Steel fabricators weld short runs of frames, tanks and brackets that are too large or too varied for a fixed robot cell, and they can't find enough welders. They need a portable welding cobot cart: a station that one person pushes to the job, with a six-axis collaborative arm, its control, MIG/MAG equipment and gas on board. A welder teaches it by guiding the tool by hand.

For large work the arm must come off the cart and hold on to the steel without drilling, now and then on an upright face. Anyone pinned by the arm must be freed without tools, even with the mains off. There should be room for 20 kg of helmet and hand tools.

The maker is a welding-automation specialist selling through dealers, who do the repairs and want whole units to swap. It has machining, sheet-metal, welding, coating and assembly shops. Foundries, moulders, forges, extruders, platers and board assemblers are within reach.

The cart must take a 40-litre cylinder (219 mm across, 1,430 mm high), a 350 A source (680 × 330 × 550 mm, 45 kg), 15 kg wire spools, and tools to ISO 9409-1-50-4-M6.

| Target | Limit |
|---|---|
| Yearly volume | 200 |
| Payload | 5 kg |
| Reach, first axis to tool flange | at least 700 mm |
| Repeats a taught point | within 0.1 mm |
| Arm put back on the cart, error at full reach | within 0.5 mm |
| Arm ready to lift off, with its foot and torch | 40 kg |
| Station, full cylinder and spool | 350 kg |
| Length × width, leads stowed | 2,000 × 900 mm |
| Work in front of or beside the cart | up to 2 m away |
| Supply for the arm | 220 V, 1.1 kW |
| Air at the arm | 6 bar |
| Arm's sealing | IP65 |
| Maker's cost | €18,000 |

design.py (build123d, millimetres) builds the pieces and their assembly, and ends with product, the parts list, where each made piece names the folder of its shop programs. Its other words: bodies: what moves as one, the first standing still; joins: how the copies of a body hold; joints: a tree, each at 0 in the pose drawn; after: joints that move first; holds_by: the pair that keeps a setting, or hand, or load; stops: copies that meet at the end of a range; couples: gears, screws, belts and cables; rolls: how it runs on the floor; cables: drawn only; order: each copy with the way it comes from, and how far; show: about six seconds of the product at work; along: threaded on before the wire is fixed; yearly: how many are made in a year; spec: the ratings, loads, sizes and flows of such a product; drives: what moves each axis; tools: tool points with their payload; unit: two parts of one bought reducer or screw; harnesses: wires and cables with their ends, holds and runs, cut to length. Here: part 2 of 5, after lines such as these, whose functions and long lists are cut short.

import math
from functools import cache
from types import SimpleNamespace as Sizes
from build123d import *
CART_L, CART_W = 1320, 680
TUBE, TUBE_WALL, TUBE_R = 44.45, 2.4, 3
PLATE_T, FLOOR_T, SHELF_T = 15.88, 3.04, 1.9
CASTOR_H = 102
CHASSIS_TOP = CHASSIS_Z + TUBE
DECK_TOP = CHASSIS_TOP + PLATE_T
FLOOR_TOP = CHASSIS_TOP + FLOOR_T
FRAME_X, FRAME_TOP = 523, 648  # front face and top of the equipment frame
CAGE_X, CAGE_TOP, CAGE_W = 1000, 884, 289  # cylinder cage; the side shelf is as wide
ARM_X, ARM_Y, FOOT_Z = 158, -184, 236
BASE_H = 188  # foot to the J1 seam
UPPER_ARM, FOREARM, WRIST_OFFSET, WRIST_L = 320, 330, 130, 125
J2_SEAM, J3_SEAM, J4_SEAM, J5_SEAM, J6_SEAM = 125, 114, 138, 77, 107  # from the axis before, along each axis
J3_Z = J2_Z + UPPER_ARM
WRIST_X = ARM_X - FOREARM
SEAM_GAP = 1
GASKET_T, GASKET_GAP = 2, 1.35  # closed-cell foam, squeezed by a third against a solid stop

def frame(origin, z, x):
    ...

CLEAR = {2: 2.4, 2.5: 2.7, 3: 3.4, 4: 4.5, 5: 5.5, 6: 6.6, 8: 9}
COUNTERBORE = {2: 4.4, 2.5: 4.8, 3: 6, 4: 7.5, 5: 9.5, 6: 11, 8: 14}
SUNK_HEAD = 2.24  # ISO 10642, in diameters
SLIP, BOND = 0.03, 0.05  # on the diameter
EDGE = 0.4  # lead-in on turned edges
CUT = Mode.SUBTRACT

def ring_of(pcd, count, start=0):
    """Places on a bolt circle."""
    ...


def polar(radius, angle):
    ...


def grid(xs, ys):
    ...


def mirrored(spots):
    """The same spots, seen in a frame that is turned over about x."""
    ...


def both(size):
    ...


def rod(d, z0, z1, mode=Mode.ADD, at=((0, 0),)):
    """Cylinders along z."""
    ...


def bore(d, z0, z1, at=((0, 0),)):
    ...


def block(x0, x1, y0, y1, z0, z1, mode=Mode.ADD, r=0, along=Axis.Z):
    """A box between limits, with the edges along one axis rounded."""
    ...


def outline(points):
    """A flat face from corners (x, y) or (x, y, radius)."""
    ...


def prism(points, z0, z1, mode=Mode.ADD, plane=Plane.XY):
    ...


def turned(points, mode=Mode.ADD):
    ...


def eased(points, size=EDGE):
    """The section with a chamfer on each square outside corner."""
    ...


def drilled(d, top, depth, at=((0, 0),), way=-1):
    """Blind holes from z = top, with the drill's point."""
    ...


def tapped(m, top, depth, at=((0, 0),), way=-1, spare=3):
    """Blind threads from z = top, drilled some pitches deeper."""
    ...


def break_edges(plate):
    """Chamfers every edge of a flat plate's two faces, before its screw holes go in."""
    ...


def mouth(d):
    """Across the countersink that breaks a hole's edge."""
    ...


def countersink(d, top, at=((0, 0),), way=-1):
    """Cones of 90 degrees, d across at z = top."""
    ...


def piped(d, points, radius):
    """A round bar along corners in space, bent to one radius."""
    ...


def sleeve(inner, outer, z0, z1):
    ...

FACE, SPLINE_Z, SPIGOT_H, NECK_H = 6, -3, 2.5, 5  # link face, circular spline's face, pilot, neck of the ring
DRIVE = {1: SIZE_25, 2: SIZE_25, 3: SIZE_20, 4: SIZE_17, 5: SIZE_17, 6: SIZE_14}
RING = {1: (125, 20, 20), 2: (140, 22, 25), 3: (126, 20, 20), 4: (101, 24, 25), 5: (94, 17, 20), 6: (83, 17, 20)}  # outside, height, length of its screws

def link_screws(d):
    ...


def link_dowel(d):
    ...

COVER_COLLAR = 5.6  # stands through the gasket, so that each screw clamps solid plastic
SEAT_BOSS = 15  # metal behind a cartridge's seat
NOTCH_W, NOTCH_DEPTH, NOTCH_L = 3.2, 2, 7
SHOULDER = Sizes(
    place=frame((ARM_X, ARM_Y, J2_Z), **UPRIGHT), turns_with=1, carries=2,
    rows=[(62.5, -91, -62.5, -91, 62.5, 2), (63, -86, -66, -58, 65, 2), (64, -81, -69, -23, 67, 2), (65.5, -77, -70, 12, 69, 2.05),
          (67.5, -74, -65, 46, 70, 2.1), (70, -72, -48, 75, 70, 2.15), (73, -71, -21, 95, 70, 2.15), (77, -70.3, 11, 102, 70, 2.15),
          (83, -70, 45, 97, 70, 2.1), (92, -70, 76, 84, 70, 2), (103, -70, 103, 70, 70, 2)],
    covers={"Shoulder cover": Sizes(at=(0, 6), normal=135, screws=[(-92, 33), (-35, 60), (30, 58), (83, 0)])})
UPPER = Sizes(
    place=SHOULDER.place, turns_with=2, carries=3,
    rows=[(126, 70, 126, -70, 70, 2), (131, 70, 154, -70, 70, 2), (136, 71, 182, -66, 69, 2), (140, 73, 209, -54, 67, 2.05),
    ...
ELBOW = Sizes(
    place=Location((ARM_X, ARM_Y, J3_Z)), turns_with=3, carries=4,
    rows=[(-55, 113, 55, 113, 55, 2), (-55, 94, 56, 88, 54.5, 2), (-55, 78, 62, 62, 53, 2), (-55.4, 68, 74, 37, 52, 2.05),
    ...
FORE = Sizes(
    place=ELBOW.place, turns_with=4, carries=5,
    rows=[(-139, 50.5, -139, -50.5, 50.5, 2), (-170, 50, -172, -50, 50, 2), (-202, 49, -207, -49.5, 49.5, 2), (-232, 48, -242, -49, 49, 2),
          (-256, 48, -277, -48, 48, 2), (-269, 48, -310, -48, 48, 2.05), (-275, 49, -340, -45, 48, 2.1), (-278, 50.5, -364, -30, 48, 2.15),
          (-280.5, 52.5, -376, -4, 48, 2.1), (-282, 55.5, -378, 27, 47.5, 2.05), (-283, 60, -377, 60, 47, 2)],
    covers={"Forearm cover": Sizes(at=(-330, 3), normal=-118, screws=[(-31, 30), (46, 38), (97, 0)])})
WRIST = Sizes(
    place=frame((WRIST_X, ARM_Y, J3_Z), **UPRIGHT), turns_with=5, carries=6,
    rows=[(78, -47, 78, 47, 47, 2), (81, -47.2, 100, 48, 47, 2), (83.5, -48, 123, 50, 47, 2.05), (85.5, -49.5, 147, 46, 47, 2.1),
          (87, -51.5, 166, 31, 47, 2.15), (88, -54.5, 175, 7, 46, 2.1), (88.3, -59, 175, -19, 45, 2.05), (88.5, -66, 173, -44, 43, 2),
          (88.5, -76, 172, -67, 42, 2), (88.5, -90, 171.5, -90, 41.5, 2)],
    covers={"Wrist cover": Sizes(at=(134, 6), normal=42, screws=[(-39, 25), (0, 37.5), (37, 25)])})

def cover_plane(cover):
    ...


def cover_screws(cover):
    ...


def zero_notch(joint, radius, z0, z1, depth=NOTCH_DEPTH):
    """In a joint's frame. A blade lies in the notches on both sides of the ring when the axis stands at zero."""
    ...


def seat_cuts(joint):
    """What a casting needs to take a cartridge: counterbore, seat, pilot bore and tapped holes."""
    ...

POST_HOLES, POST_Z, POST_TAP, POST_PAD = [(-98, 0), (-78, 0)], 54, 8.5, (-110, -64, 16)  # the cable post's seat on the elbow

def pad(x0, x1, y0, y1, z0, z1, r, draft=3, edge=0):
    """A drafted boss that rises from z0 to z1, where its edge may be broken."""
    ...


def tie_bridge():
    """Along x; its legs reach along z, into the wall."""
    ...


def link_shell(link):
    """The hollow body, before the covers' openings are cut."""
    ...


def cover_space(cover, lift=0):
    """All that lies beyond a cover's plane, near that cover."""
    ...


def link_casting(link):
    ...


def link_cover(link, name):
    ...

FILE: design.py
def link_gasket(link, name):
    """Flat, with the outline of the casting's rim."""
    cover = link.covers[name]
    plane = cover_plane(cover)
    with BuildPart() as gasket:
        rim = (link_shell(link) & cover_space(cover)).faces().filter_by(plane).sort_by(Axis(plane.origin, plane.z_dir))[0]
        extrude(plane.to_local_coords(rim), GASKET_T, dir=(0, 0, 1))
        bore(COVER_COLLAR + 0.2, 0, GASKET_T, cover_screws(cover))
    return gasket.part


def make_shoulder():
    return link_casting(SHOULDER)


def make_upper_arm():
    return link_casting(UPPER)


def make_elbow():
    return link_casting(ELBOW)


def make_forearm():
    return link_casting(FORE)


def make_wrist():
    return link_casting(WRIST)


def make_shoulder_cover():
    return link_cover(SHOULDER, "Shoulder cover")


def make_shoulder_gasket():
    return link_gasket(SHOULDER, "Shoulder cover")


def make_lower_arm_cover():
    return link_cover(UPPER, "Lower arm cover")


def make_lower_arm_gasket():
    return link_gasket(UPPER, "Lower arm cover")


def make_upper_arm_cover():
    return link_cover(UPPER, "Upper arm cover")


def make_upper_arm_gasket():
    return link_gasket(UPPER, "Upper arm cover")


def make_elbow_cover():
    return link_cover(ELBOW, "Elbow cover")


def make_elbow_gasket():
    return link_gasket(ELBOW, "Elbow cover")


def make_forearm_cover():
    return link_cover(FORE, "Forearm cover")


def make_forearm_gasket():
    return link_gasket(FORE, "Forearm cover")


def make_wrist_cover():
    return link_cover(WRIST, "Wrist cover")


def make_wrist_gasket():
    return link_gasket(WRIST, "Wrist cover")


# ---------------------------------------------------------------- Base, in the frame of the foot
FOOT_D, NECK_D, CONE_H = 172, 124, BASE_H - RING[1][1]
FOOT_PCD, FOOT_T, SLOT_W, SPOT_FACE = 152, 13, 14.6, 1.5
FOOT_SCREWS, FOOT_DOWELS = ring_of(FOOT_PCD, 4, 45), ring_of(148, 2, 90)
BOX_L, BOX_W, BOX_H, BOX_WALL, BASE_DRAFT = 152, 92, 166, 9, 1.2  # connector box; its back is milled flat, with square corners
BASE_FLOOR, BASE_MOUTH, BOX_ROOF, LOOM_BRIDGE = 16, 104, 13, (96, 23, 88)  # the loom is tied to a bridge on the box's wall
LID_D, LID_T, LID_RECESS, LID_GASKET_D, LID_TAP = 128, 1.9, 5, 112, 7
LID_SCREWS = ring_of(118, 6)
PANEL_W, PANEL_H, PANEL_T, PANEL_Z, WINDOW = 80, 148, 3.04, 83, (56, 120, 8)  # connector plate
PANEL_GASKET, PANEL_TAP = 3, 5.8  # width of the gasket round the window, depth of the threads
PANEL_SCREWS = grid(both(34), (-67, 0, 67))
PANEL_PLANE = Plane((BOX_L, 0, PANEL_Z), x_dir=(0, 1, 0), z_dir=(1, 0, 0))
MOTOR_PORT, BUS_PORT, USER_PORT, AIR_PORT, EARTH_STUD = (2, -36), (12, 4), (-14, 36), (-16, -6), (14, 50)
# Three buttons in the box's far wall open the brakes of J1, J2 and J3, each as long as it is held
RELEASE_AT, RELEASE_Z, RELEASE_M, RELEASE_PITCH, RELEASE_BACK, RELEASE_WALL = [(x, 0) for x in (80, 104, 128)], 128, 12, 0.75, 16, 5.5
RELEASE_PLANE = Plane((0, BOX_W / 2 - RELEASE_Z * math.tan(math.radians(BASE_DRAFT)), RELEASE_Z), x_dir=(1, 0, 0), z_dir=(0, *polar(1, BASE_DRAFT)))
GRIP_X, GRIP_SPAN, GRIP_H = 124, 72, 50  # folding carrying handle
GRIP_PIVOT, GRIP_TAP = 9, 8.2
GRIP_SCREWS = grid((GRIP_X - 13, GRIP_X + 13), both(GRIP_SPAN / 2 - 11))


def cone_r(z):
    return (FOOT_D + (NECK_D - FOOT_D) * z / CONE_H) / 2


def box_half(z):
    return BOX_W / 2 - z * math.tan(math.radians(BASE_DRAFT))


def base_skin(stock=0):
    """The outside; the casting has stock under the foot, on the neck and on the back."""
    lean = bool(stock) * math.tan(math.radians(BASE_DRAFT))
    with BuildPart() as skin:
        turned([(0, -stock), (cone_r(-stock), -stock), (cone_r(CONE_H + stock), CONE_H + stock), (0, CONE_H + stock)])
        levels = [Pos(0, 0, z) * outline([(0, -box_half(z)), (x, -box_half(z)), (x, box_half(z)), (0, box_half(z))])
                  for z in (-stock, BOX_H) for x in [BOX_L + stock + lean * (BOX_H - z)]]
        add(Solid.make_loft([level.outer_wire() for level in levels], ruled=True))
        for x, y in FOOT_SCREWS:
            with Locations(Rot(0, 0, math.degrees(math.atan2(y, x)))):
                start, half = FOOT_PCD / 2 - SLOT_W / 2, SLOT_W / 2
                add(pad(start, start + 40, -half, half, CONE_H + 5, FOOT_T + SPOT_FACE, half - 0.1, 1), mode=CUT)
    return skin.part


def base_room():
    boss = BASE_H + DRIVE[1].seat - SEAT_BOSS
    low, high = BASE_FLOOR, BOX_H - BOX_ROOF
    with BuildPart() as room:
        turned([(0, low), (cone_r(low) - 5, low, 4), (cone_r(boss) - 5, boss, 4), (0, boss)])
        section_of_box = [(0, low), (40, low), (70, low), (74, 6), (BOX_L - BOX_WALL, 6, 4), (BOX_L - BOX_WALL, high, 4), (68, high, 4), (68, boss - 6), (0, boss - 6)]
        prism(section_of_box, 5 - box_half(high), box_half(high) - 5, plane=Plane.XZ)
        add(frame(LOOM_BRIDGE, (0, 1, 0), (1, 0, 0)) * tie_bridge(), mode=CUT)
        for x, y in FOOT_SCREWS:
            with Locations((x, y, 0)):
                turned([(0, 0), (SLOT_W / 2 + 4.5, 0), (SLOT_W / 2 + 7, boss + 1), (0, boss + 1)], CUT)
    return room.part


def window(margin=0):
    """Corners of the opening behind the connector plate, or of a line round it."""
    x, y, r = WINDOW[0] / 2 + margin, WINDOW[1] / 2 + margin, WINDOW[2] + margin
    return [(-x, -y, r), (x, -y, r), (x, y, r), (-x, y, r)]


def make_base():
    with BuildPart() as base:
        add(base_skin())
        add(base_room(), mode=CUT)
        bore(BASE_MOUTH, 0, BASE_FLOOR + 1)
        bore(LID_D + 1, 0, LID_RECESS)
        bore(LID_GASKET_D + 0.6, 0, LID_RECESS + GASKET_GAP)
        tapped(3, LID_RECESS, LID_TAP, LID_SCREWS, 1)
        bore(CLEAR[8], 0, FOOT_T, FOOT_SCREWS)
        bore(COUNTERBORE[8], FOOT_T, FOOT_T + SPOT_FACE + 1, FOOT_SCREWS)
        drilled(6.02, 0, 9, FOOT_DOWELS, 1)
        tapped(4, BOX_H, GRIP_TAP, GRIP_SCREWS)
        with Locations((0, 0, BASE_H)):
            seat_cuts(1)
            zero_notch(1, NECK_D / 2, 0, -RING[1][1] - NOTCH_L)
        with Locations(PANEL_PLANE):
            tapped(3, 0, PANEL_TAP, PANEL_SCREWS)
        with Locations(RELEASE_PLANE):
            bore(RELEASE_M, -RELEASE_WALL - 1, 1, RELEASE_AT)
        prism(window(), -BOX_WALL - 1, 0, CUT, PANEL_PLANE)
        prism(window(PANEL_GASKET + 0.3), -GASKET_GAP, 0, CUT, PANEL_PLANE)
    return base.part


def make_base_lid():
    with BuildPart() as lid:
        rod(LID_D, 0, LID_T)
        bore(CLEAR[3], 0, LID_T, LID_SCREWS)
    return lid.part


def make_lid_gasket():
    with BuildPart() as gasket:
        rod(LID_GASKET_D, 0, GASKET_T)
        bore(BASE_MOUTH, 0, GASKET_T)
    return gasket.part


def make_connector_plate():
    with BuildPart() as plate:
        block(-PANEL_W / 2, PANEL_W / 2, -PANEL_H / 2, PANEL_H / 2, 0, PANEL_T, r=4)
        bore(CLEAR[3], 0, PANEL_T, PANEL_SCREWS)
        bore(25.4, 0, PANEL_T, [MOTOR_PORT])
        bore(20.4, 0, PANEL_T, [BUS_PORT])
        bore(16.4, 0, PANEL_T, [USER_PORT])
        bore(12.4, 0, PANEL_T, [AIR_PORT])
        bore(CLEAR[4], 0, PANEL_T, [EARTH_STUD])
    return plate.part


def make_plate_gasket():
    with BuildPart() as gasket:
        prism(window(PANEL_GASKET), 0, GASKET_T)
        prism(window(), 0, GASKET_T, CUT)
    return gasket.part


def handle_feet():
    """Plates with the lugs that the bow turns in, and the blocks that stop it upright."""
    half = GRIP_SPAN / 2
    with BuildPart() as feet:
        block(-11, -6, -half, half, 0, 1.5)
        for side in both(1):
            block(-18, 18, side * (half - 16), side * (half + 6), 0, 3, r=3)
            block(-6, 6, side * (half - 15), side * (half - 6.05), 3, GRIP_PIVOT + 6)
            block(-11, -6, side * (half - 5), side * (half + 5), 3, GRIP_PIVOT + 7)
        with Locations(Plane.XZ):
            bore(6.05, -half, half, [(0, GRIP_PIVOT)])
        bore(CLEAR[4], 0, 3, [(x - GRIP_X, y) for x, y in GRIP_SCREWS])
    return feet.part


def handle_bow():
    """About its pivot."""
    half = GRIP_SPAN / 2
    with BuildPart() as bow:
        add(piped(9, [(0, -half, 5), (0, -half, GRIP_H), (0, half, GRIP_H), (0, half, 5)], 12))
        rod(12, 0, 16, at=[(0, y) for y in both(half)])
        with Locations(Plane.XZ):
            for side in both(1):
                rod(11.9, side * (half - 6), side * (half + 6))
                rod(6, side * (half - 15), side * half)
    return bow.part


def handle_grip():
    """A rubber sleeve on the bow's straight; about the bow's pivot."""
    half = GRIP_SPAN / 2 - 13
    with BuildPart() as grip:
        with Locations(Plane.XZ.location * Pos(0, GRIP_H)):
            add(sleeve(9, 12, -half, half))
    return grip.part


SOCKET_BACK = 11  # a panel socket's threaded shank
SOCKET_LAND = 2  # from its thread to the flats of its hexagon, under which its seal lies; the flats are those of metric cable glands


@cache
def panel_socket(thread, front, way=0):
    """A round socket or air coupling: hexagon on the panel, threaded shank behind it."""
    with BuildPart() as socket:
        prism(ring_of((thread + 2 * SOCKET_LAND) / math.cos(math.pi / 6), 6), 0, 3)
        rod(thread, -SOCKET_BACK, 0)
        rod(thread - 3, 3, front)
        bore(thread - 6, front - 2, front)
        if way:
            bore(way, -SOCKET_BACK, front)
    return socket.part


def release_switch():
    """Hexagon bezel with its seal, and threaded body; from the face that it seats on."""
    with BuildPart() as switch:
        prism(ring_of(14 / math.cos(math.pi / 6), 6), 0, 4)
        rod(RELEASE_M, -10, 0)
        rod(10, -RELEASE_BACK, -10)
        bore(9, -2, 4)
    return switch.part


def release_button():
    """It lies below its bezel, so that nothing that leans on the base presses it."""
    with BuildPart() as button:
        turned([(0, -2), (4.5, -2), (4.5, 3, 0.5), (0, 3)])
    return button.part


# ---------------------------------------------------------------- Magnetic base, in the frame of the foot
CARRIER_T = 12.7
ISOLATOR_T = 2  # plate, bushes and ceramic dowels under the foot keep welding current out of the arm's earth wire
# The foot's four screws bear on the casting and pass the carrier in bushes. Under it, out of the spatter, a thick steel washer spreads each nut's
# 12 kN (18 N m) over the bush's flange, at 48 MPa
BUSH_HOLE, BUSH_FLANGE_D, BUSH_FLANGE_T = 11, 24, 3
FOOT_WASHER, FOOT_NUT = (8.4, 21, 4), (13, 6.8)  # DIN 7349: bore, outside, thickness; ISO 4032: flats, height
TETHER_ANGLE, TETHER_R, TETHER_HOLE = 120, 100, 12  # an eye in the carrier, for a safety line on walls and overhead
CARRIER_HOLE, DOWEL_CLEAR = 90, 6.3  # a hole for lightness; the dowels pass the plate freely
MAGNET_ANGLES = (180, 300, 60)
MAGNET_R, MAGNET_L, MAGNET_W, MAGNET_TOP = 146, 55, 66, 61  # outer face from J1, length, width, height
POLE_GAP, POLE_GAP_H = 24, 3  # the groove between a magnet's poles, ground to H7
# A stud in the deck enters each groove. Three radial grooves can't bind, so the play is small: the base comes back within 0.17 mm at full reach
STUD_SHANK, STUD_L, STUD_PLAY = 10, 12, 0.05
# At 70% of their pull (scaled plate, 12 thick at least) the magnets hold 97 N m in yaw and 311 N m in tilt. While the arm stands on them, the controller keeps
# J1 under 20 N m, which the foot bears on an upright face too, and under 60 degrees a second, J2 under its rated 140 (217 at the poles), and ramps every stop before the brakes shut. The peak torques are for an arm that is bolted down.
CHEEK_T, CHEEK_L, CHEEK_LIFT = 12, 53, 2
CHEEK_H = FOOT_Z - ISOLATOR_T - CARRIER_T - DECK_TOP - CHEEK_LIFT
MAGNET_MID = MAGNET_R - MAGNET_L / 2
CHEEK_SIDE_SCREWS, CHEEK_TOP_SCREWS = [(x, 10) for x in both(18)], both(16)


def spin(angle, points):
    c, s = polar(1, angle)
    return [(p[0] * c - p[1] * s, p[0] * s + p[1] * c, *p[2:]) for p in points]


CARRIER_SCREWS = [p for angle in MAGNET_ANGLES for p in spin(angle, grid([MAGNET_MID + x for x in CHEEK_TOP_SCREWS], both((MAGNET_W + CHEEK_T) / 2)))]


def carrier_outline():
    inner, outer, root = MAGNET_W / 2 + 0.3, MAGNET_W / 2 + CHEEK_T + 2, MAGNET_R - MAGNET_L - 2
    fork = [(40, -outer), (MAGNET_R, -outer, 5), (MAGNET_R, -inner), (root, -inner, 3.5), (root, inner, 3.5), (MAGNET_R, inner), (MAGNET_R, outer, 5), (40, outer)]
    with BuildSketch() as shape:
        Circle(FOOT_D / 2 + 1)
        for angle in MAGNET_ANGLES:
            add(outline(spin(angle, fork)))
        add(outline(spin(TETHER_ANGLE, [(60, -13), (TETHER_R + 13, -13, 10), (TETHER_R + 13, 13, 10), (60, 13)])))
        fillet(shape.vertices().filter_by(lambda v: abs(math.hypot(v.X, v.Y) - FOOT_D / 2 - 1) < 0.01), 8)
        Circle(CARRIER_HOLE / 2, mode=CUT)
    return shape.sketch


def make_carrier():
    with BuildPart() as carrier:
        extrude(carrier_outline(), CARRIER_T)
        bore(BUSH_HOLE, 0, CARRIER_T, FOOT_SCREWS)
        bore(TETHER_HOLE, 0, CARRIER_T, [polar(TETHER_R, TETHER_ANGLE)])
        bore(6.02, 0, CARRIER_T, FOOT_DOWELS)
        bore(CLEAR[5], 0, CARRIER_T, CARRIER_SCREWS)
        bore(COUNTERBORE[5], CARRIER_T - 5, CARRIER_T, CARRIER_SCREWS)
    return carrier.part


def make_insulating_plate():
    with BuildPart() as plate:
        rod(FOOT_D, 0, ISOLATOR_T)
        bore(CARRIER_HOLE, 0, ISOLATOR_T)
        bore(BUSH_HOLE, 0, ISOLATOR_T, FOOT_SCREWS)
        bore(DOWEL_CLEAR, 0, ISOLATOR_T, FOOT_DOWELS)
    return plate.part


BUSH_SHANK = (BUSH_HOLE - 0.2, CARRIER_T + ISOLATOR_T - 0.7)  # it reaches into the insulating plate


def insulating_bush():
    """From the face that bears on the carrier."""
    way, shank, length, flange = 4.1, BUSH_SHANK[0] / 2, BUSH_SHANK[1], BUSH_FLANGE_D / 2
    with BuildPart() as bush:
        turned([(way, -length), (shank - 0.5, -length), (shank, 0.5 - length), (shank, 0), (flange, 0), (flange, BUSH_FLANGE_T), (way, BUSH_FLANGE_T)])
    return bush.part


def make_cheek():
    """Lying flat: y is up in use."""
    with BuildPart() as cheek:
        block(-CHEEK_L / 2, CHEEK_L / 2, 0, CHEEK_H, 0, CHEEK_T)
        bore(CLEAR[5], 0, CHEEK_T, CHEEK_SIDE_SCREWS)
        with Locations(Plane((0, CHEEK_H, CHEEK_T / 2), x_dir=(1, 0, 0), z_dir=(0, 1, 0))):
            tapped(5, 0, 10, [(x, 0) for x in CHEEK_TOP_SCREWS])
    return cheek.part


def make_locating_stud():
    head, shank, top = (POLE_GAP - STUD_PLAY) / 2, (STUD_SHANK - BOND) / 2, POLE_GAP_H - 0.4
    with BuildPart() as stud:
        turned([(0, -STUD_L), (shank - 0.5, -STUD_L), (shank, 1 - STUD_L), (shank, 0), (head, 0), (head, top - 0.8), (head - 0.8, top), (0, top)])
    return stud.part


def magnet_housing():
    with BuildPart() as housing:
        block(-MAGNET_L / 2, MAGNET_L / 2, -MAGNET_W / 2, MAGNET_W / 2, 0, MAGNET_TOP, r=2)
        block(-MAGNET_L / 2, MAGNET_L / 2, -POLE_GAP / 2, POLE_GAP / 2, 0, POLE_GAP_H, CUT)
        bore(40.1, 31.95, 52.05)
        bore(12.1, 52, MAGNET_TOP)
        with Locations(Plane.YZ):
            bore(4, MAGNET_L / 2 - 0.6, MAGNET_L / 2, grid(both(MAGNET_W / 2 - 6), (19, 49)))
        with Locations(Plane.XZ):
            for side in (1, -1):
                bore(5, side * MAGNET_W / 2, side * (MAGNET_W / 2 - 10), [(x, y + CHEEK_LIFT) for x, y in CHEEK_SIDE_SCREWS])
    return housing.part


def magnet_lever():
    """The upper magnet disc with its T handle."""
    with BuildPart() as lever:
        rod(40, 32, 52)
        rod(12, 52, MAGNET_TOP + 24)
        rod(17, MAGNET_TOP + 0.5, MAGNET_TOP + 6)
        with Locations(Plane.XZ.shift_origin((0, 0, MAGNET_TOP + 25))):
            turned([(0, -28), (10, -28, 5), (10, 28, 5), (0, 28)])
    return lever.part


# ---------------------------------------------------------------- Tool, from the flange's face; the torch lies toward -x
TOOL = Location((WRIST_X, ARM_Y + WRIST_OFFSET, J3_Z - WRIST_L))
TOOL_FLANGE_D, ISO_PCD, ISO_RECESS, ISO_DEPTH = 72, 50, 31.5, 6  # ISO 9409-1-50-4-M6
ISO_TAP, ISO_DOWEL_DEPTH, ISO_HEAD_SINK = 7.5, 8, 7  # the holes are blind, so that the wrist stays sealed without a tool
ISO_SCREWS, ISO_DOWEL = ring_of(ISO_PCD, 4, 45), [(ISO_PCD / 2, 0)]
TOOL_FACE, TOOL_NOTCH = WRIST_L - J6_SEAM, 1.2  # in the frame of J6; depth of its zero notch
SPACER_D, SPACER_H = 63, 16
BAR_HUB, BAR_T, BAR_W, BAR_L = 82, 15, 28, 143
BAR_Z = -SPACER_H - BAR_T
BAR_SCREWS = [(11 - BAR_L, y) for y in both(6.5)]
SENSOR_SCREWS, HANDLE_SCREWS = ring_of(54, 4), ring_of(26, 3)
SENSOR_H, HANDLE_D, HANDLE_H, HANDLE_SINK, KEYPAD_X = 23, 82, 82, 45, 38
KNOB_R, KNOB_SCREW_Z, KNOB_SCREW_SINK = 29, -60, 4.5  # a screw in the grip's side and one in its end
GLAND_R, GLAND_ANGLE = 88, 105  # the sensor's plug
LOOP_SOCKET, KEYPAD_LEAD = (50, 11, -1.5), (-KEYPAD_X - 7, 18, -32)  # the sensor's second socket, in the frame of its plug, and the key pad's grommet
KEYPAD_SCREWS = [(y, -14) for y in both(11)]
TORCH_X, CLAMP_Z, CLAMP_H, CLAMP_W, CLAMP_L, TORCH_D = -190, -75, 36, 56, 28, 34
DROP_X = TORCH_X + CLAMP_L
DROP = [(-BAR_L, BAR_Z), (22 - BAR_L, BAR_Z), (22 - BAR_L, -66), (-146, CLAMP_Z - CLAMP_H / 2), (DROP_X, CLAMP_Z - CLAMP_H / 2), (DROP_X, CLAMP_Z + CLAMP_H / 2), (-BAR_L, CLAMP_Z + CLAMP_H / 2, 8)]
SADDLE_SCREWS, CAP_SCREWS, CLAMP_GAP, CAP_L = [(0, z) for z in both(9)], [(y, 0) for y in both(22.5)], 0.75, 24
# Two dowels in each seat of the drop bracket keep the tool point, and a pin in the saddle clocks the torch
BAR_DOWELS, SADDLE_DOWELS = [(11 - BAR_L + x, 0) for x in both(7.5)], [(s * 9, s * 12) for s in both(1)]
HOLDER_DOWEL_L, DOWEL_DEPTH, TORCH_PIN_OUT = 10, 5.5, 3
ALONG_X = Plane.YZ


def make_tool_flange():
    """In the frame of J6."""
    d = DRIVE[6]
    recess, pilot, outer, web = d.neck_d / 2 + 0.5, d.spigot_d / 2, TOOL_FLANGE_D / 2, FACE + SPIGOT_H + 0.5
    with BuildPart() as flange:
        turned(eased([(recess, SEAM_GAP), (outer, SEAM_GAP), (outer, TOOL_FACE), (ISO_RECESS / 2, TOOL_FACE), (ISO_RECESS / 2, TOOL_FACE - ISO_DEPTH),
                      (0, TOOL_FACE - ISO_DEPTH), (0, web), (pilot, web), (pilot, FACE), (recess, FACE)]))
        bore(CLEAR[4], FACE, TOOL_FACE, link_screws(d))
        bore(COUNTERBORE[4], FACE + d.link_t, TOOL_FACE, link_screws(d))
        drilled(d.dowel + 0.02, FACE, 6, link_dowel(d), 1)
        tapped(6, TOOL_FACE, ISO_TAP, ISO_SCREWS, spare=1.6)
        drilled(6.02, TOOL_FACE, ISO_DOWEL_DEPTH, ISO_DOWEL)
        zero_notch(6, outer, 0, FACE, TOOL_NOTCH)
    return flange.part


TOOL_DOWEL = [(0, ISO_PCD / 2)]


def make_tool_spacer():
    spigot = (ISO_RECESS - SLIP) / 2
    with BuildPart() as spacer:
        turned(eased([(10, 4), (spigot, 4), (spigot, 0), (SPACER_D / 2, 0), (SPACER_D / 2, -SPACER_H), (10, -SPACER_H)]))
        bore(CLEAR[6], -SPACER_H, 0, ISO_SCREWS)
        bore(5.98, -SPACER_H, 0, TOOL_DOWEL)
    return spacer.part


def bar_outline():
    with BuildSketch() as shape:
        Circle(BAR_HUB / 2)
        add(outline([(0, -BAR_W / 2), (0, BAR_W / 2), (-BAR_L, BAR_W / 2), (-BAR_L, -BAR_W / 2)]))
        fillet(shape.vertices().filter_by(lambda v: -BAR_HUB < v.X < 0), 8)
    return shape.sketch


def make_torch_bar():
    with BuildPart() as bar:
        extrude(bar_outline(), BAR_T)
        bore(CLEAR[6], 0, BAR_T, ISO_SCREWS)
        bore(COUNTERBORE[6], 0, ISO_HEAD_SINK, ISO_SCREWS)
        bore(6.02, 0, BAR_T, TOOL_DOWEL)
        tapped(4, 0, 9, spin(20, SENSOR_SCREWS), 1)
        bore(CLEAR[5], 0, BAR_T, BAR_SCREWS)
        bore(COUNTERBORE[5], BAR_T - 5, BAR_T, BAR_SCREWS)
        drilled(3.02, 0, DOWEL_DEPTH + 0.5, BAR_DOWELS, 1)
    return bar.part


def make_drop_bracket():
    """Lying flat: y is up in use."""
    with BuildPart() as bracket:
        prism(DROP, -BAR_W / 2, BAR_W / 2)
        with Locations(Plane((0, BAR_Z, 0), x_dir=(1, 0, 0), z_dir=(0, 1, 0))):
            tapped(5, 0, 11, BAR_SCREWS)
            drilled(2.98, 0, DOWEL_DEPTH + 1, BAR_DOWELS)
        with Locations(Plane((DROP_X, CLAMP_Z, 0), x_dir=(0, 0, 1), z_dir=(-1, 0, 0))):
            tapped(5, 0, 11, SADDLE_SCREWS)
            drilled(3.98, 0, DOWEL_DEPTH + 1, mirrored(SADDLE_DOWELS))
    return bracket.part


def clamp_outline(length):
    half = CLAMP_W / 2
    with BuildSketch() as shape:
        add(outline([(CLAMP_GAP, -half), (length - 12, -half), (length, 13 - half), (length, half - 13), (length - 12, half), (CLAMP_GAP, half)]))
        Circle(TORCH_D / 2, mode=CUT)
    return shape.sketch


def make_clamp_saddle():
    with BuildPart() as saddle:
        extrude(clamp_outline(CLAMP_L), CLAMP_H / 2, both=True)
        with Locations(ALONG_X):
            bore(CLEAR[5], 0, CLAMP_L, SADDLE_SCREWS)
            bore(COUNTERBORE[5], 0, CLAMP_L - 5, SADDLE_SCREWS)
            tapped(5, CLAMP_GAP, 11, CAP_SCREWS, 1)
            drilled(4.02, CLAMP_L, DOWEL_DEPTH + 0.5, SADDLE_DOWELS)
            bore(3.98, 0, CLAMP_L)
    return saddle.part


def make_clamp_cap():
    with BuildPart() as cap:
        extrude(clamp_outline(CAP_L), CLAMP_H / 2, both=True)
        with Locations(ALONG_X):
            bore(CLEAR[5], 0, CAP_L, CAP_SCREWS)
            bore(COUNTERBORE[5], 10, CAP_L, CAP_SCREWS)
    return cap.part


def handle_section():
    outer = HANDLE_D / 2
    return [(34, -3.5), (outer - EDGE, -3.5), (outer, -3.5 - EDGE), (outer, -38, 14), (KNOB_R, -50, 10), (KNOB_R, -HANDLE_H, 9), (0, -HANDLE_H), (0, -SENSOR_H), (34, -SENSOR_H)]


def make_guide_handle():
    """From the underside of the torch bar."""
    outer = HANDLE_D / 2
    with BuildPart() as handle:
        turned(handle_section())
        block(-KEYPAD_X, -outer, -20, 20, 0, -HANDLE_H, CUT)
        bore(CLEAR[4], -HANDLE_H, -SENSOR_H, HANDLE_SCREWS)
        bore(COUNTERBORE[4], -HANDLE_H, -HANDLE_SINK, HANDLE_SCREWS)
        with Locations(ALONG_X):
            bore(3, -KEYPAD_X, -31, KEYPAD_SCREWS)
            bore(COUNTERBORE[4], -outer, KNOB_SCREW_SINK - KNOB_R, [(0, KNOB_SCREW_Z)])
            tapped(4, KNOB_SCREW_SINK - KNOB_R, 9, [(0, KNOB_SCREW_Z)], 1)
        tapped(4, -HANDLE_H, 7, way=1)
    return handle.part


def force_sensor():
    with BuildPart() as sensor:
        turned([(0, 0), (39, 0), (39, -3), (32.5, -3), (32.5, 2 - SENSOR_H), (20, 2 - SENSOR_H), (20, -SENSOR_H), (0, -SENSOR_H)])
        bore(CLEAR[4], -SENSOR_H, 0, spin(20, SENSOR_SCREWS))
        bore(COUNTERBORE[4], -SENSOR_H, -12, spin(20, SENSOR_SCREWS))
        bore(4, -SENSOR_H, 10 - SENSOR_H, HANDLE_SCREWS)
        with Locations(Rot(0, 0, GLAND_ANGLE)):
            block(36, 44, -4, 4, -3, 0)
            with Locations(ALONG_X):
                rod(9, 42, GLAND_R, at=[(0, -1.5)])
            x, y, z = LOOP_SOCKET
            block(x - 6, x + 6, -5, 5, z - 5, z + 5, r=1, along=Axis.X)
            with Locations(Plane.XZ):
                rod(5, -5, -y, at=[(x, z)])
                bore(3.4, 2 - y, -y, [(x, z)])
    return sensor.part


def keypad():
    with BuildPart() as pad_:
        block(-KEYPAD_X, -KEYPAD_X - 13, -16, 16, -4, -38, r=3, along=Axis.X)
        with Locations(ALONG_X):
            rod(6, -KEYPAD_X - 13, -KEYPAD_X - 14, at=grid(both(4), (-9, -17, -25, -33)))
            bore(CLEAR[3], -KEYPAD_X - 13, -KEYPAD_X, KEYPAD_SCREWS)
            bore(COUNTERBORE[3], -KEYPAD_X - 13, -KEYPAD_X - 6, KEYPAD_SCREWS)
        with Locations(Plane.XZ):
            rod(5, -16, -KEYPAD_LEAD[1], at=[KEYPAD_LEAD[::2]])
    return pad_.part


# The torch, from the middle of its clamp
NECK_BEND, NECK_ANGLE, NECK_RUN, NOZZLE_L = -170, 25, 56, 68
NECK_END = (NECK_RUN * math.sin(math.radians(NECK_ANGLE)), 0, NECK_BEND - NECK_RUN * math.cos(math.radians(NECK_ANGLE)))
NOZZLE = Location(NECK_END, (0, -NECK_ANGLE, 0))
TORCH_TOP, INSULATOR_L = 79, 24

def torch_body():
    """Its polymer shell insulates the welding current from the clamp."""
    grip = TORCH_D / 2
    with BuildPart() as body:
        turned([(0, TORCH_TOP), (7, TORCH_TOP), (7, 58), (9.5, 58), (9.5, 46), (18, 46, 2), (18, 30), (20, 30), (20, 18.2), (grip, 18.2), (grip, -18.2), (21, -18.2), (21, -37),
                (16, -37), (16, -73), (21, -73), (21, -90, 5), (14, -93), (14, -97), (18.5, -99), (18.5, -103), (14, -105), (14, -110), (17, -110), (17, -138), (0, -138)])
        with Locations(ALONG_X):
            bore(4.02, grip - TORCH_PIN_OUT - 0.5, grip)
        with Locations(Rot(0, 0, -30) * Plane.XZ.location):
            bore(6, 15, 18, [(0, 38)])
        block(0, 25, -9, 9, -112, -137, r=2)
        block(17, 25, -9, 9, -124, -126, CUT)
        add(piped(16, [(0, 0, -137), (0, 0, NECK_BEND), NECK_END], 60))
    return body.part


def torch_collar():
    with BuildPart() as collar:
        prism(ring_of(56, 8, 22.5), -73, -37)
        bore(32, -73, -37)
    return collar.part


def nozzle_seat():
    with BuildPart() as seat:
        turned([(0, 0), (9.5, 0), (9.5, -INSULATOR_L), (5, -INSULATOR_L), (5, -60), (3, -62), (3, 2 - INSULATOR_L - NOZZLE_L), (0, 2 - INSULATOR_L - NOZZLE_L)])
    return seat.part


def gas_nozzle():
    top, tip = -INSULATOR_L, -INSULATOR_L - NOZZLE_L
    with BuildPart() as nozzle:
        turned([(5, top), (9.5, top), (9.5, top - 26), (9, top - 27), (9, tip + 18), (7.5, tip), (6.3, tip), (7.5, tip + 18), (7.5, top - 10), (5, top - 10)])
    return nozzle.part


# Cable post on the elbow, in the elbow's frame
POST_T, POST_W, POST_X, POST_TOP, POST_BEND, POST_TAB = 4.76, 30, -62, 119, 6.5, 38
POST_CLIP_X, CABLE_D = -38, 28
CLIP_SCREW = [(POST_CLIP_X, 0)]


def make_cable_post():
    """A strip bent to a Z."""
    x0, t, r = POST_PAD[0] + 2, POST_T, POST_BEND
    profile = [(x0, POST_Z), (POST_X + t, POST_Z, r + t), (POST_X + t, POST_TOP - t, r), (POST_X + POST_TAB, POST_TOP - t), (POST_X + POST_TAB, POST_TOP),
               (POST_X, POST_TOP, r + t), (POST_X, POST_Z + t, r), (x0, POST_Z + t)]
    with BuildPart() as post:
        prism(profile, -POST_W / 2, POST_W / 2, plane=Plane.XZ)
        bore(CLEAR[4], POST_Z, POST_Z + t, POST_HOLES)
        bore(CLEAR[5], POST_TOP - t, POST_TOP, CLIP_SCREW)
    return post.part


CLIP_Z = 8 + CABLE_D / 2


def cable_clip():
    with BuildPart() as clip:
        block(-8, 8, -9, 9, 0, 9)
        with Locations(ALONG_X):
            rod(CABLE_D + 7, -8, 8, at=[(0, CLIP_Z)])
            bore(CABLE_D + 1, -8, 8, [(0, CLIP_Z)])
        bore(5, 0, 6)
    return clip.part


# ---------------------------------------------------------------- Cart
SIDE_Y = (CART_W - TUBE) / 2  # middle of the side rails
MID_Y = CAGE_W - (CART_W + TUBE) / 2  # middle of the inner posts
CROSS_X = (260, FRAME_X + TUBE / 2, 790, CAGE_X + TUBE / 2, 1160)  # cross rails of the chassis
SHELF_RAIL_L = CAGE_X - FRAME_X - TUBE
SHELF_HOLES = [-SHELF_RAIL_L / 2 + 33 + 61 * k for k in range(7)]
CAGE_INSET = 20  # from the posts' outer edges to the cage's back panel
DECK_L, CASTOR_PLATE_L, REAR_PLATE_W = FRAME_X, 146, 644
DECK_SCREW_X = (62, 185, 309, 460)
DECK_SCREWS = grid(DECK_SCREW_X, both(SIDE_Y))
DECK_M8 = [(16, 297), (15, 113), (15, 93), (198, 120), (198, 97), (199, 298)]
DECK_M8 += [(x, -y) for x, y in DECK_M8[:3]]
DECK_M6 = [(30, 262), (30, 148), (30, 57), (130, 282), (130, 136), (130, 75), (30, -57), (30, -262)]
DECK_STUDS = [(ARM_X + x, ARM_Y + y) for x, y in (polar(MAGNET_MID, angle) for angle in MAGNET_ANGLES)]
CASTOR_AT, CASTOR_BOLTS = ((73, 283), (CART_L - 52, 272)), grid(both(35), both(35))
BAR_H, BAR_THICK, BAR_LEVELS, SIDE_BAR_Z = 38, 6.35, (238, 753), 585  # bars that keep cylinder and source in
BAR_SWING = (228, 348)  # the lower bar swings until it lies on the ground, the upper one until it meets its catch from below
PIVOT_D, PIVOT_L, WASHER_T = 6, 10, 1.6  # a cylinder bar swings on a shoulder screw, between two washers
BUSH_D, BUSH_L = 10, 10  # round nuts M5, welded flush into the tubes
TUBE_HOLE = 5  # the open holes in the rails
LOW_RAIL_Z, EARTH_Z = 312, 365  # the rail that keeps the cylinder's foot in, and the frame's earth point
PIVOT_X, CATCH_X = CAGE_X + TUBE / 2, CART_L - TUBE / 2
CATCH_W, CATCH_T, CATCH_FOOT, CATCH_GAP = 26, 12.5, 16, WASHER_T + BAR_THICK + 0.8
CATCH_SCREWS = [(x, -(BAR_H + CATCH_FOOT) / 2) for x in both(7)]
HOOK_Y, HOOK_W, HOOK_T, HOOK_SCREWS = -190, 50, 3.04, both(14)
HOSE_HOOKS_X = (720, 1125)  # on the source's bar, for the work lead and for the feeder's hose package
STOP_L, PLUG_HEAD, PLUG_L = 137, 3, 12  # a plugged stub on the floor keeps the cylinder's foot off the controller and its cables
CRADLE_Y, CRADLE_W, CRADLE_T, CRADLE_SCREWS = 15, 120, 1.9, both(45)  # for the pendant


def tube(length, mitres=(0, 0), bushes=(), holes=()):
    """Square tube along x, about its middle; a mitred end is longest at +y. Holes (x, across, side), for bushes or plain, are in the wall that faces side."""
    half = TUBE / 2
    with BuildPart() as piece:
        block(-length / 2, length / 2, -half, half, -half, half, r=TUBE_R, along=Axis.X)
        block(-length / 2, length / 2, TUBE_WALL - half, half - TUBE_WALL, TUBE_WALL - half, half - TUBE_WALL, CUT, TUBE_R - TUBE_WALL, Axis.X)
        for end, mitred in zip(both(1), mitres):
            if mitred:
                prism([(end * length / 2, half), (end * (length / 2 - TUBE), -half), (end * length / 2, -half)], -half, half, CUT)
        for d, spot in tube_holes(bushes, holes):
            add(Solid.make_cylinder(d / 2, TUBE_WALL + 1, Plane(hole_on(*spot), z_dir=-Vector(spot[2]))), mode=CUT)
        for spot in holes:
            with Locations(Plane(hole_on(*spot), z_dir=spot[2])):
                countersink(mouth(TUBE_HOLE), 0)
    return piece.part


def tube_holes(bushes, holes):
    return [(BUSH_D + 0.1, spot) for spot in bushes] + [(TUBE_HOLE, spot) for spot in holes]


def hole_on(x, across, side):
    return Vector(x, 0, 0) + Vector(side) * (TUBE / 2) + Vector(side).cross(Vector(1, 0, 0)) * across


OUT, IN, TOP, UNDER = (0, 1, 0), (0, -1, 0), (0, 0, 1), (0, 0, -1)
POST_L, CAGE_POST_L = FRAME_TOP - CHASSIS_TOP, CAGE_TOP - CHASSIS_TOP


def post_holes(levels, length, side=OUT):
    return [(z - CHASSIS_TOP - length / 2, 0, side) for z in levels]


def catch_holes(levels):
    return [(z + dz - CHASSIS_TOP - CAGE_POST_L / 2, dx, OUT) for z in levels for dx, dz in CATCH_SCREWS]


TUBES = {
    "Near side rail": (CART_L, (1, 1), [(CART_L / 2 - x, 0, TOP) for x in DECK_SCREW_X]),
    "Far side rail": (CART_L, (1, 1), [(x - CART_L / 2, 0, TOP) for x in DECK_SCREW_X]),
    "End rail": (CART_W, (1, 1), []),
    "Rear top rail": (CART_W, (1, 1), [(HOOK_Y + y, 0, TOP) for y in HOOK_SCREWS] + [(CRADLE_Y + y, 0, TOP) for y in CRADLE_SCREWS]),
    "Cross rail": (CART_W - 2 * TUBE, (0, 0), []),
    "Near front post": (POST_L, (0, 1), []),
    "Far front post": (POST_L, (0, 1), post_holes([SIDE_BAR_Z], POST_L)),
    "Middle front post": (POST_L - TUBE, (0, 0), []),
    "Outer shelf rail": (SHELF_RAIL_L, (0, 0), [], [(x, 0, OUT) for x in SHELF_HOLES]),
    "Inner shelf rail": (SHELF_RAIL_L, (0, 0), []),
    "Near cage post": (CAGE_POST_L, (0, 1), post_holes(BAR_LEVELS, CAGE_POST_L)),
    "Inner cage post": (CAGE_POST_L, (0, 1), post_holes([EARTH_Z], CAGE_POST_L, IN)),
    "Cage front rail": (CAGE_W, (1, 1), [], [(x, 0, UNDER) for x in both(32)]),
    "Cage back rail": (CART_L - CAGE_X - 2 * TUBE, (0, 0), []),
    "Near rear post": (CAGE_POST_L, (0, 1), catch_holes(BAR_LEVELS)),
    "Far rear post": (CAGE_POST_L, (0, 1), catch_holes([SIDE_BAR_Z])),
    "Middle rear post": (CAGE_POST_L - TUBE, (0, 0), []),
    "Cylinder stop": (STOP_L, (0, 0), []),
}


def make_near_side_rail():
    return tube(*TUBES["Near side rail"])


def make_far_side_rail():
    return tube(*TUBES["Far side rail"])


def make_end_rail():
    return tube(*TUBES["End rail"])


def make_rear_top_rail():
    return tube(*TUBES["Rear top rail"])


def make_cross_rail():
    return tube(*TUBES["Cross rail"])


def make_near_front_post():
    return tube(*TUBES["Near front post"])


def make_far_front_post():
    return tube(*TUBES["Far front post"])


def make_middle_front_post():
    return tube(*TUBES["Middle front post"])


def make_outer_shelf_rail():
    return tube(*TUBES["Outer shelf rail"])


def make_inner_shelf_rail():
    return tube(*TUBES["Inner shelf rail"])


def make_near_cage_post():
    return tube(*TUBES["Near cage post"])


def make_inner_cage_post():
    return tube(*TUBES["Inner cage post"])


def make_cage_front_rail():
    return tube(*TUBES["Cage front rail"])


def make_cage_back_rail():
    return tube(*TUBES["Cage back rail"])


def make_near_rear_post():
    return tube(*TUBES["Near rear post"])


def make_far_rear_post():
    return tube(*TUBES["Far rear post"])


def make_middle_rear_post():
    return tube(*TUBES["Middle rear post"])


def make_cylinder_stop():
    return tube(*TUBES["Cylinder stop"])


def tube_plug():
    """From the tube's end; its ribs are drawn as one land"""
    half, land = TUBE / 2, TUBE / 2 - TUBE_WALL + 0.1
    with BuildPart() as plug:
        block(-half, half, -half, half, 0, PLUG_HEAD, r=TUBE_R)
        block(-land, land, -land, land, -PLUG_L, 0, r=2)
        block(2 - land, land - 2, 2 - land, land - 2, -PLUG_L, 0, CUT, 1)
    return plug.part


def make_deck():
    with BuildPart() as deck:
        block(0, DECK_L - 0.5, -CART_W / 2, CART_W / 2, 0, PLATE_T, r=3)
        break_edges(deck)
        bore(CLEAR[5], 0, PLATE_T, DECK_SCREWS)
        countersink(SUNK_HEAD * 5, PLATE_T, DECK_SCREWS)
        for m, spots in ((8, DECK_M8), (6, DECK_M6)):
            bore(m, 0, PLATE_T, spots)
            countersink(mouth(m), PLATE_T, spots)
        bore(STUD_SHANK, 0, PLATE_T, DECK_STUDS)
    return deck.part


def castor_holes(x, half_track):
    return [(x + dx, y + dy) for y in both(half_track) for dx, dy in CASTOR_BOLTS]


def castor_plate(x0, x1, width, castor):
    with BuildPart() as plate:
        block(x0, x1, -width / 2, width / 2, 0, PLATE_T, r=3)
        break_edges(plate)
        bore(8, 0, PLATE_T, castor_holes(*castor))
    return plate.part


def make_front_castor_plate():
    return castor_plate(2, CASTOR_PLATE_L, CART_W - 4, CASTOR_AT[0])


def make_rear_castor_plate():
    return castor_plate(CART_L - 104, CART_L - 2, REAR_PLATE_W, CASTOR_AT[1])


def moved(spots, by):
    return [(x + by[0], y + by[1]) for x, y in spots]


def make_floor():
    """Lies on the cross rails, and is notched for the cage's front posts."""
    x0, x1, edge, post = FRAME_X + TUBE + 4, CART_L - TUBE - 4, SIDE_Y, TUBE / 2 + 4
    with BuildPart() as floor:
        block(x0, x1, -edge, edge, 0, FLOOR_T, r=3)
        for y in (-SIDE_Y, MID_Y):
            block(PIVOT_X - post, PIVOT_X + post, y - post, y + post, 0, FLOOR_T, CUT, 3)
        break_edges(floor)
        bore(CLEAR[8], 0, FLOOR_T, moved(SOURCE_FEET, SOURCE_AT))
        bore(CLEAR[6], 0, FLOOR_T, moved(CONTROLLER_FEET, CONTROLLER_AT))
    return floor.part


def make_shelf():
    with BuildPart() as shelf:
        block(FRAME_X + 4, CAGE_X - 1, 4 - CART_W / 2, CAGE_W - CART_W / 2 - 4, 0, SHELF_T, r=2)
        break_edges(shelf)
    return shelf.part


def make_cage_panel():
    """Closes the back of the cylinder's cage; lying flat, x is across the cart and y is up in use."""
    with BuildPart() as panel:
        block(CAGE_INSET - CART_W / 2, CAGE_W - CART_W / 2 - CAGE_INSET, CHASSIS_TOP - 12, CAGE_TOP - TUBE + 6, 0, SHELF_T, r=2)
        break_edges(panel)
    return panel.part


def retaining_bar(span, hole):
    """From its pivot."""
    with BuildPart() as bar:
        block(-18, span + TUBE / 2, -BAR_H / 2, BAR_H / 2, 0, BAR_THICK, r=6)
        break_edges(bar)
        bore(hole, 0, BAR_THICK)
    return bar.part


def make_cylinder_bar():
    return retaining_bar(CATCH_X - PIVOT_X, PIVOT_D + 0.4)


HOSE_HOOK_SCREWS = [(hook + x - FRAME_X - TUBE / 2, 0) for hook in HOSE_HOOKS_X for x in HOOK_SCREWS]


def make_source_bar():
    with BuildPart() as bar:
        add(retaining_bar(CATCH_X - FRAME_X - TUBE / 2, CLEAR[5]))
        bore(5, 0, BAR_THICK, HOSE_HOOK_SCREWS)
    return bar.part


def make_bar_catch():
    """The bar drops in behind its finger; z stands off the post."""
    rest, foot = -BAR_H / 2, -BAR_H / 2 - CATCH_FOOT
    with BuildPart() as catch:
        block(-CATCH_W / 2, CATCH_W / 2, foot, BAR_H / 2 + 2, 0, CATCH_T)
        block(-CATCH_W / 2, CATCH_W / 2, rest, BAR_H, 0, CATCH_GAP, CUT)
        bore(CLEAR[5], 0, CATCH_T, CATCH_SCREWS)
    return catch.part


HOOK_H, HOOK_REACH, HOOK_BEND = 44, 36, 3


def make_cable_hook():
    """An angle on the back of the cage, for the spare turns of the pendant's cable; z stands off the rail."""
    t, r = HOOK_T, HOOK_BEND
    profile = [(-12, 0), (HOOK_H - 12, 0, r + t), (HOOK_H - 12, HOOK_REACH), (HOOK_H - 12 - t, HOOK_REACH), (HOOK_H - 12 - t, t, r), (-12, t)]
    with BuildPart() as hook:
        prism(profile, -HOOK_W / 2, HOOK_W / 2, plane=Plane.YZ)
        bore(CLEAR[5], 0, t, [(x, 0) for x in HOOK_SCREWS])
    return hook.part


CRADLE_DROP, CRADLE_REACH, CRADLE_LIP, CRADLE_BEND = 186, 53, 26, 2


def j_strip(width, t, r, drop, reach, lip, screws):
    """A strip bent to a J, from its screws; z stands off what carries it."""
    profile = [(12, 0), (-drop, 0, r + t), (-drop, reach, r + t), (lip - drop, reach), (lip - drop, reach - t), (t - drop, reach - t, r), (t - drop, t, r), (12, t)]
    with BuildPart() as strip:
        prism(profile, -width / 2, width / 2, plane=Plane.YZ)
        bore(CLEAR[5], 0, t, [(x, 0) for x in screws])
    return strip.part


CRADLE = (CRADLE_W, CRADLE_T, CRADLE_BEND, CRADLE_DROP, CRADLE_REACH, CRADLE_LIP, CRADLE_SCREWS)
HOSE_HOOK_DROP, HOSE_HOOK_REACH, HOSE_HOOK_LIP = 45, 86, 34
HOSE_HOOK = (HOOK_W, HOOK_T, HOOK_BEND, HOSE_HOOK_DROP, HOSE_HOOK_REACH, HOSE_HOOK_LIP, HOOK_SCREWS)


def make_pendant_cradle():
    return j_strip(*CRADLE)


def make_hose_hook():
    return j_strip(*HOSE_HOOK)


# Levelling castor, bought; from the floor under its swivel axis, trailing toward +x
WHEEL_D, WHEEL_W, TRAIL, CASTOR_FOOT_X = 63, 30, 40, -22
CASTOR_PLATE_T = 6


def castor_top():
    with BuildPart() as top:
        block(-45, 45, -45, 45, CASTOR_H - CASTOR_PLATE_T, CASTOR_H, r=6)
        rod(24, 86, CASTOR_H - CASTOR_PLATE_T)
        rod(40, 82, 86)
        bore(CLEAR[8], CASTOR_H - CASTOR_PLATE_T, CASTOR_H, CASTOR_BOLTS)
    return top.part


def castor_body():
    side = [(4, 12), (54, 12, 16), (58, 44), (52, 76, 6), (36, 86), (4, 86)]
    with BuildPart() as body:
        rod(74, 12, 40, at=[(CASTOR_FOOT_X + 4, 0)])
        prism(side, -23, 23, plane=Plane.XZ)
        rod(56, 66, 84, at=[(CASTOR_FOOT_X + 2, 0)])
        rod(62, 78, CASTOR_H - CASTOR_PLATE_T - 0.05)
        block(-59, -50, -14, 14, 28, 76, r=2)
        block(-56, -30, -14, 14, 66, 76)
        prism([(8, 12), (54, 12, 16), (54, 44, 10), (8, 40)], -26, 26, plane=Plane.XZ)
        with Locations(Plane.XZ):
            bore(WHEEL_D + 4, -WHEEL_W / 2 - 0.1, WHEEL_W / 2 + 0.1, [(TRAIL, WHEEL_D / 2)])
            rod(10, -27, 27, at=[(TRAIL, WHEEL_D / 2)])
        block(TRAIL, 80, -WHEEL_W / 2 - 0.1, WHEEL_W / 2 + 0.1, 45, 68, CUT)
        bore(24.1, 86, CASTOR_H)
        bore(40.1, 81.95, 86.05)
        bore(52, 12, 66, [(CASTOR_FOOT_X, 0)])
    return body.part


def castor_wheel():
    with BuildPart() as wheel:
        turned([(5.05, -WHEEL_W / 2), (WHEEL_D / 2, -WHEEL_W / 2, 4), (WHEEL_D / 2, WHEEL_W / 2, 4), (5.05, WHEEL_W / 2)])
    return wheel.part


def castor_foot():
    """The rubber pad, wound up for travel."""
    with BuildPart() as foot:
        turned([(0, 13), (26, 13), (26, 54, 3), (0, 54)])
    return foot.part


def castor_thumbwheel():
    with BuildPart() as wheel:
        rod(51, 54, 64)
        rod(12, 64, 66)
        bore(11, 54, 64, ring_of(56, 8))
    return wheel.part


# ---------------------------------------------------------------- Bought equipment, as solid bodies
# Welding source, from the middle of its front at the bottom
SOURCE_AT, SOURCE_L, SOURCE_W, SOURCE_TOP = (590, 113, FLOOR_TOP), 650, 310, 712 - FLOOR_TOP
SOURCE_FEET = grid((50, SOURCE_L - 40), both(120))  # tapped M8
# Twist-lock sockets 35-70 on the front (y, z): two for stick electrodes, the feeder's, and the work lead's
WELD_SOCKETS, WELD_SOCKET_L, WELD_PIN, WELD_LEAD, WELD_PLUG_L = [(-90, 40), (0, 40), (90, 40), (128, 150)], 14, 14, 2, 80
SOURCE_PORTS, PORT_L = {"mains": (24, 60, 50), "data": (12, -70, 120), "feeder": (17, 40, 120)}, 8  # a gland and two sockets on the back: diameter, y, z
SOURCE_ROOF = [(-SOURCE_W / 2, SOURCE_TOP - 22), (-72, SOURCE_TOP - 2), (SOURCE_W / 2, SOURCE_TOP - 2)]


def source_case():
    half = SOURCE_W / 2
    with BuildPart() as case:
        prism([(-half, 14), *SOURCE_ROOF, (half, 14)], 0, SOURCE_L, plane=ALONG_X)
        rod(36, 0, 14, at=SOURCE_FEET)
        bore(8, 0, 16, SOURCE_FEET)
        bore(6, SOURCE_TOP - 15, SOURCE_TOP, FEEDER_SEAT)
        block(-8, 0, -75, 85, 66, 376, r=4, along=Axis.X)
        for k in range(20):
            block(-8, -2, -64, 76, 74 + 15 * k, 82 + 15 * k, CUT)
        block(-2, 0, -140, 48, 484, 512, r=5, along=Axis.X)
        block(-5, 0, 112, 150, 14, 430)
        block(-10, 0, -60, 140, 386, 440, r=12, along=Axis.X)
        with Locations(ALONG_X):
            rod(34, -WELD_SOCKET_L, 0, at=WELD_SOCKETS)
            bore(WELD_PIN, -WELD_SOCKET_L, 0, WELD_SOCKETS)
            for d, *spot in SOURCE_PORTS.values():
                rod(d, SOURCE_L, SOURCE_L + PORT_L, at=[spot])
                bore(d - 5, SOURCE_L + PORT_L - 1, SOURCE_L + PORT_L, [spot])
            rod(26, -22, -10, at=[(100, 412)])
            rod(9, -12, -5, at=[(140, 304)])
            rod(9, -4, -2, at=[(-128, 498), (36, 498)])
            rod(7, -10, -8, at=grid((-69, 79), (71, 371)))
            rod(7, -12, -10, at=[(-46, 412), (126, 396), (126, 428)])
        block(-8, -5, 96, 148, 241, 259, r=8, along=Axis.X)
        with Locations(ALONG_X):
            bore(7, -8, -5, [(105, 250)])
        block(-2, -1.5, -122, 30, 497.5, 498.5, CUT)
        for k in range(12):
            block(60, 260, -half, 2 - half, 90 + 14 * k, 96 + 14 * k, CUT)
    return case.part


def source_lid():
    half, top = SOURCE_W / 2, SOURCE_TOP
    with BuildPart() as lid:
        prism([(-half, top - 40), *SOURCE_ROOF, (half, top - 30), (half + 14, top - 18), (half - 1, top), (-72.5, top), (-half - 2, top - 20), (-half - 2, top - 40)],
              -2, SOURCE_L + 2, plane=ALONG_X)
        with Locations(Plane.XZ):
            rod(10, half + 2, half + 4.5, at=[(x, top - 30) for x in (28, 276, 504, SOURCE_L - 28)])
        rod(10, top, top + 2.5, at=grid((14, SOURCE_L - 14), (-64, half - 12)))
        bore(CLEAR[6], top - 2, top, FEEDER_SEAT)
    return lid.part


def welding_plug():
    pin = WELD_PIN / 2
    with BuildPart() as plug:
        turned([(0, 1 - WELD_SOCKET_L), (pin - 1, 1 - WELD_SOCKET_L), (pin, 2 - WELD_SOCKET_L), (pin, 0), (16, 0), (16, 42), (11, WELD_PLUG_L), (0, WELD_PLUG_L)])
    return plug.part


# Wire feeder, from the middle of its front tubes at the bottom
FEEDER_AT, FEEDER_W, FEEDER_L = (618, 143, 712), 184, 570
FEEDER_PINS, FEEDER_PIN_D, FEEDER_PIN_H = [(100, -66), (510, -66), (510, 66)], 12, 22  # its feet drop over three pins in the source's top, and it lifts off by its handle
FEEDER_PORTS, FEEDER_BOX_Y, FEEDER_PORT_Z = {"gas": 470, "control": 498, "current": 538}, 56, 52  # x of the sockets in the box on its far side
FEEDER_SEAT = moved(FEEDER_PINS, (FEEDER_AT[0] - SOURCE_AT[0], FEEDER_AT[1] - SOURCE_AT[1]))
HUB_END, HUB_NOSE = -30, -10  # short enough for a spool to come off between the feeder and the cage
INLET, COIL_D = (305, -62, 88), 252
SPOOL_AT, SPOOL_D, SPOOL_W, SPOOL_BORE = (446, -93, 213), 270, 104, 52
OUTLET, GAS_NIPPLE = (8, 42, 60), (-10, 43)
FEEDER_SLOPE = [(26, 186), (166, 276)]
PANEL_TILT = math.degrees(math.atan2(FEEDER_SLOPE[1][1] - FEEDER_SLOPE[0][1], FEEDER_SLOPE[1][0] - FEEDER_SLOPE[0][0]))
FEEDER_PANEL = Location((FEEDER_SLOPE[0][0], 20, FEEDER_SLOPE[0][1]), (0, -PANEL_TILT, 0))


def tenon(x, y, mode=Mode.ADD):
    with Locations((x, y, 0)):
        turned([(0, 1), (6, 1), (6, -3), (10, -3), (10, -6), (0, -6)], mode)


def feeder_frame():
    half = FEEDER_W / 2
    side = [(FEEDER_L, 10), (0, 10), (0, 204), (296, 376)]
    x, y, z = SPOOL_AT
    with BuildPart() as cage:
        add(piped(20, [(a, -half, b) for a, b in side] + [(a, half, b) for a, b in side[::-1]], 36))
        block(50, FEEDER_L - 4, -half - 4, half + 4, 4, 24, r=6, along=Axis.X)
        block(220, 370, -40, 50, 14, 24, CUT, 10)
        for foot in (100, FEEDER_L - 60):
            prism([(foot - 26, 26), (foot - 14, 0), (foot + 14, 0), (foot + 26, 26)], -half - 12, half + 12, plane=Plane.XZ)
        prism([(22, 22), *FEEDER_SLOPE, (212, 276), (212, 22)], -84, 44, plane=Plane.XZ)
        prism([(14, 22), (14, 170), (28, 184), (28, 22)], -86, -2, plane=Plane.XZ)
        block(14, 24, -half + 4, half - 4, 22, 62)
        prism([(150, 293), (208, 327), (211, 322), (157, 290), (166, 274), (162, 272)], -half + 2, half - 2, plane=Plane.XZ)
        block(238, 262, half - 6, half - 2, 22, 350)
        block(210, 390, 16, 84, 140, 264)
        prism([(x - 70, 22), (x - 58, 150), (x - 36, z + 34, 20), (x + 36, z + 34, 20), (x + 58, 150), (x + 70, 22)], -y - SPOOL_W - 16, -y - SPOOL_W - 4, plane=Plane.XZ)
        with Locations(Plane.XZ):
            bore(20, -40, 0, [(x - 48, 56), (x - 8, 56)])
            rod(20, -y - SPOOL_W - 4, HUB_END - y - 6, at=[(x, z)])
            rod(30, HUB_END - y - 16, HUB_END - y - 6, at=[(x, z)])
        block(456, FEEDER_L - 8, 20, FEEDER_BOX_Y, 22, FEEDER_PORT_Z + 22, r=3, along=Axis.Y)
        with Locations(Plane.XZ.offset(-FEEDER_BOX_Y)):
            for name, d, way_d, length in (("gas", 12, 5, PORT_L), ("control", 17, 12, PORT_L), ("current", 34, WELD_PIN, WELD_SOCKET_L)):
                rod(d, -length, 0, at=[(FEEDER_PORTS[name], FEEDER_PORT_Z)])
                bore(way_d, -length, 0 if name == "current" else 1 - length, [(FEEDER_PORTS[name], FEEDER_PORT_Z)])
        bore(FEEDER_PIN_D + 0.6, 0, 26, FEEDER_PINS)
        with Locations(ALONG_X):
            bore(26, 22, 30, [(-24, 116), (-24, 82)])
            rod(14, 10, 14, at=[GAS_NIPPLE])
            rod(8, 0, 10, at=[GAS_NIPPLE])
        with Locations(FEEDER_PANEL):
            tenon(80, 0, CUT)
        with Locations(Plane.XZ.offset(44)):
            tenon(170, 110, CUT)
    return cage.part


def feeder_pin():
    """From its shoulder."""
    r = FEEDER_PIN_D / 2
    with BuildPart() as pin:
        turned([(0, -12), (3, -12), (3, 0), (r, 0), (r, FEEDER_PIN_H - 6), (r - 2, FEEDER_PIN_H), (0, FEEDER_PIN_H)])
        prism(ring_of(4 / math.cos(math.pi / 6), 6), FEEDER_PIN_H - 4, FEEDER_PIN_H, CUT)
    return pin.part
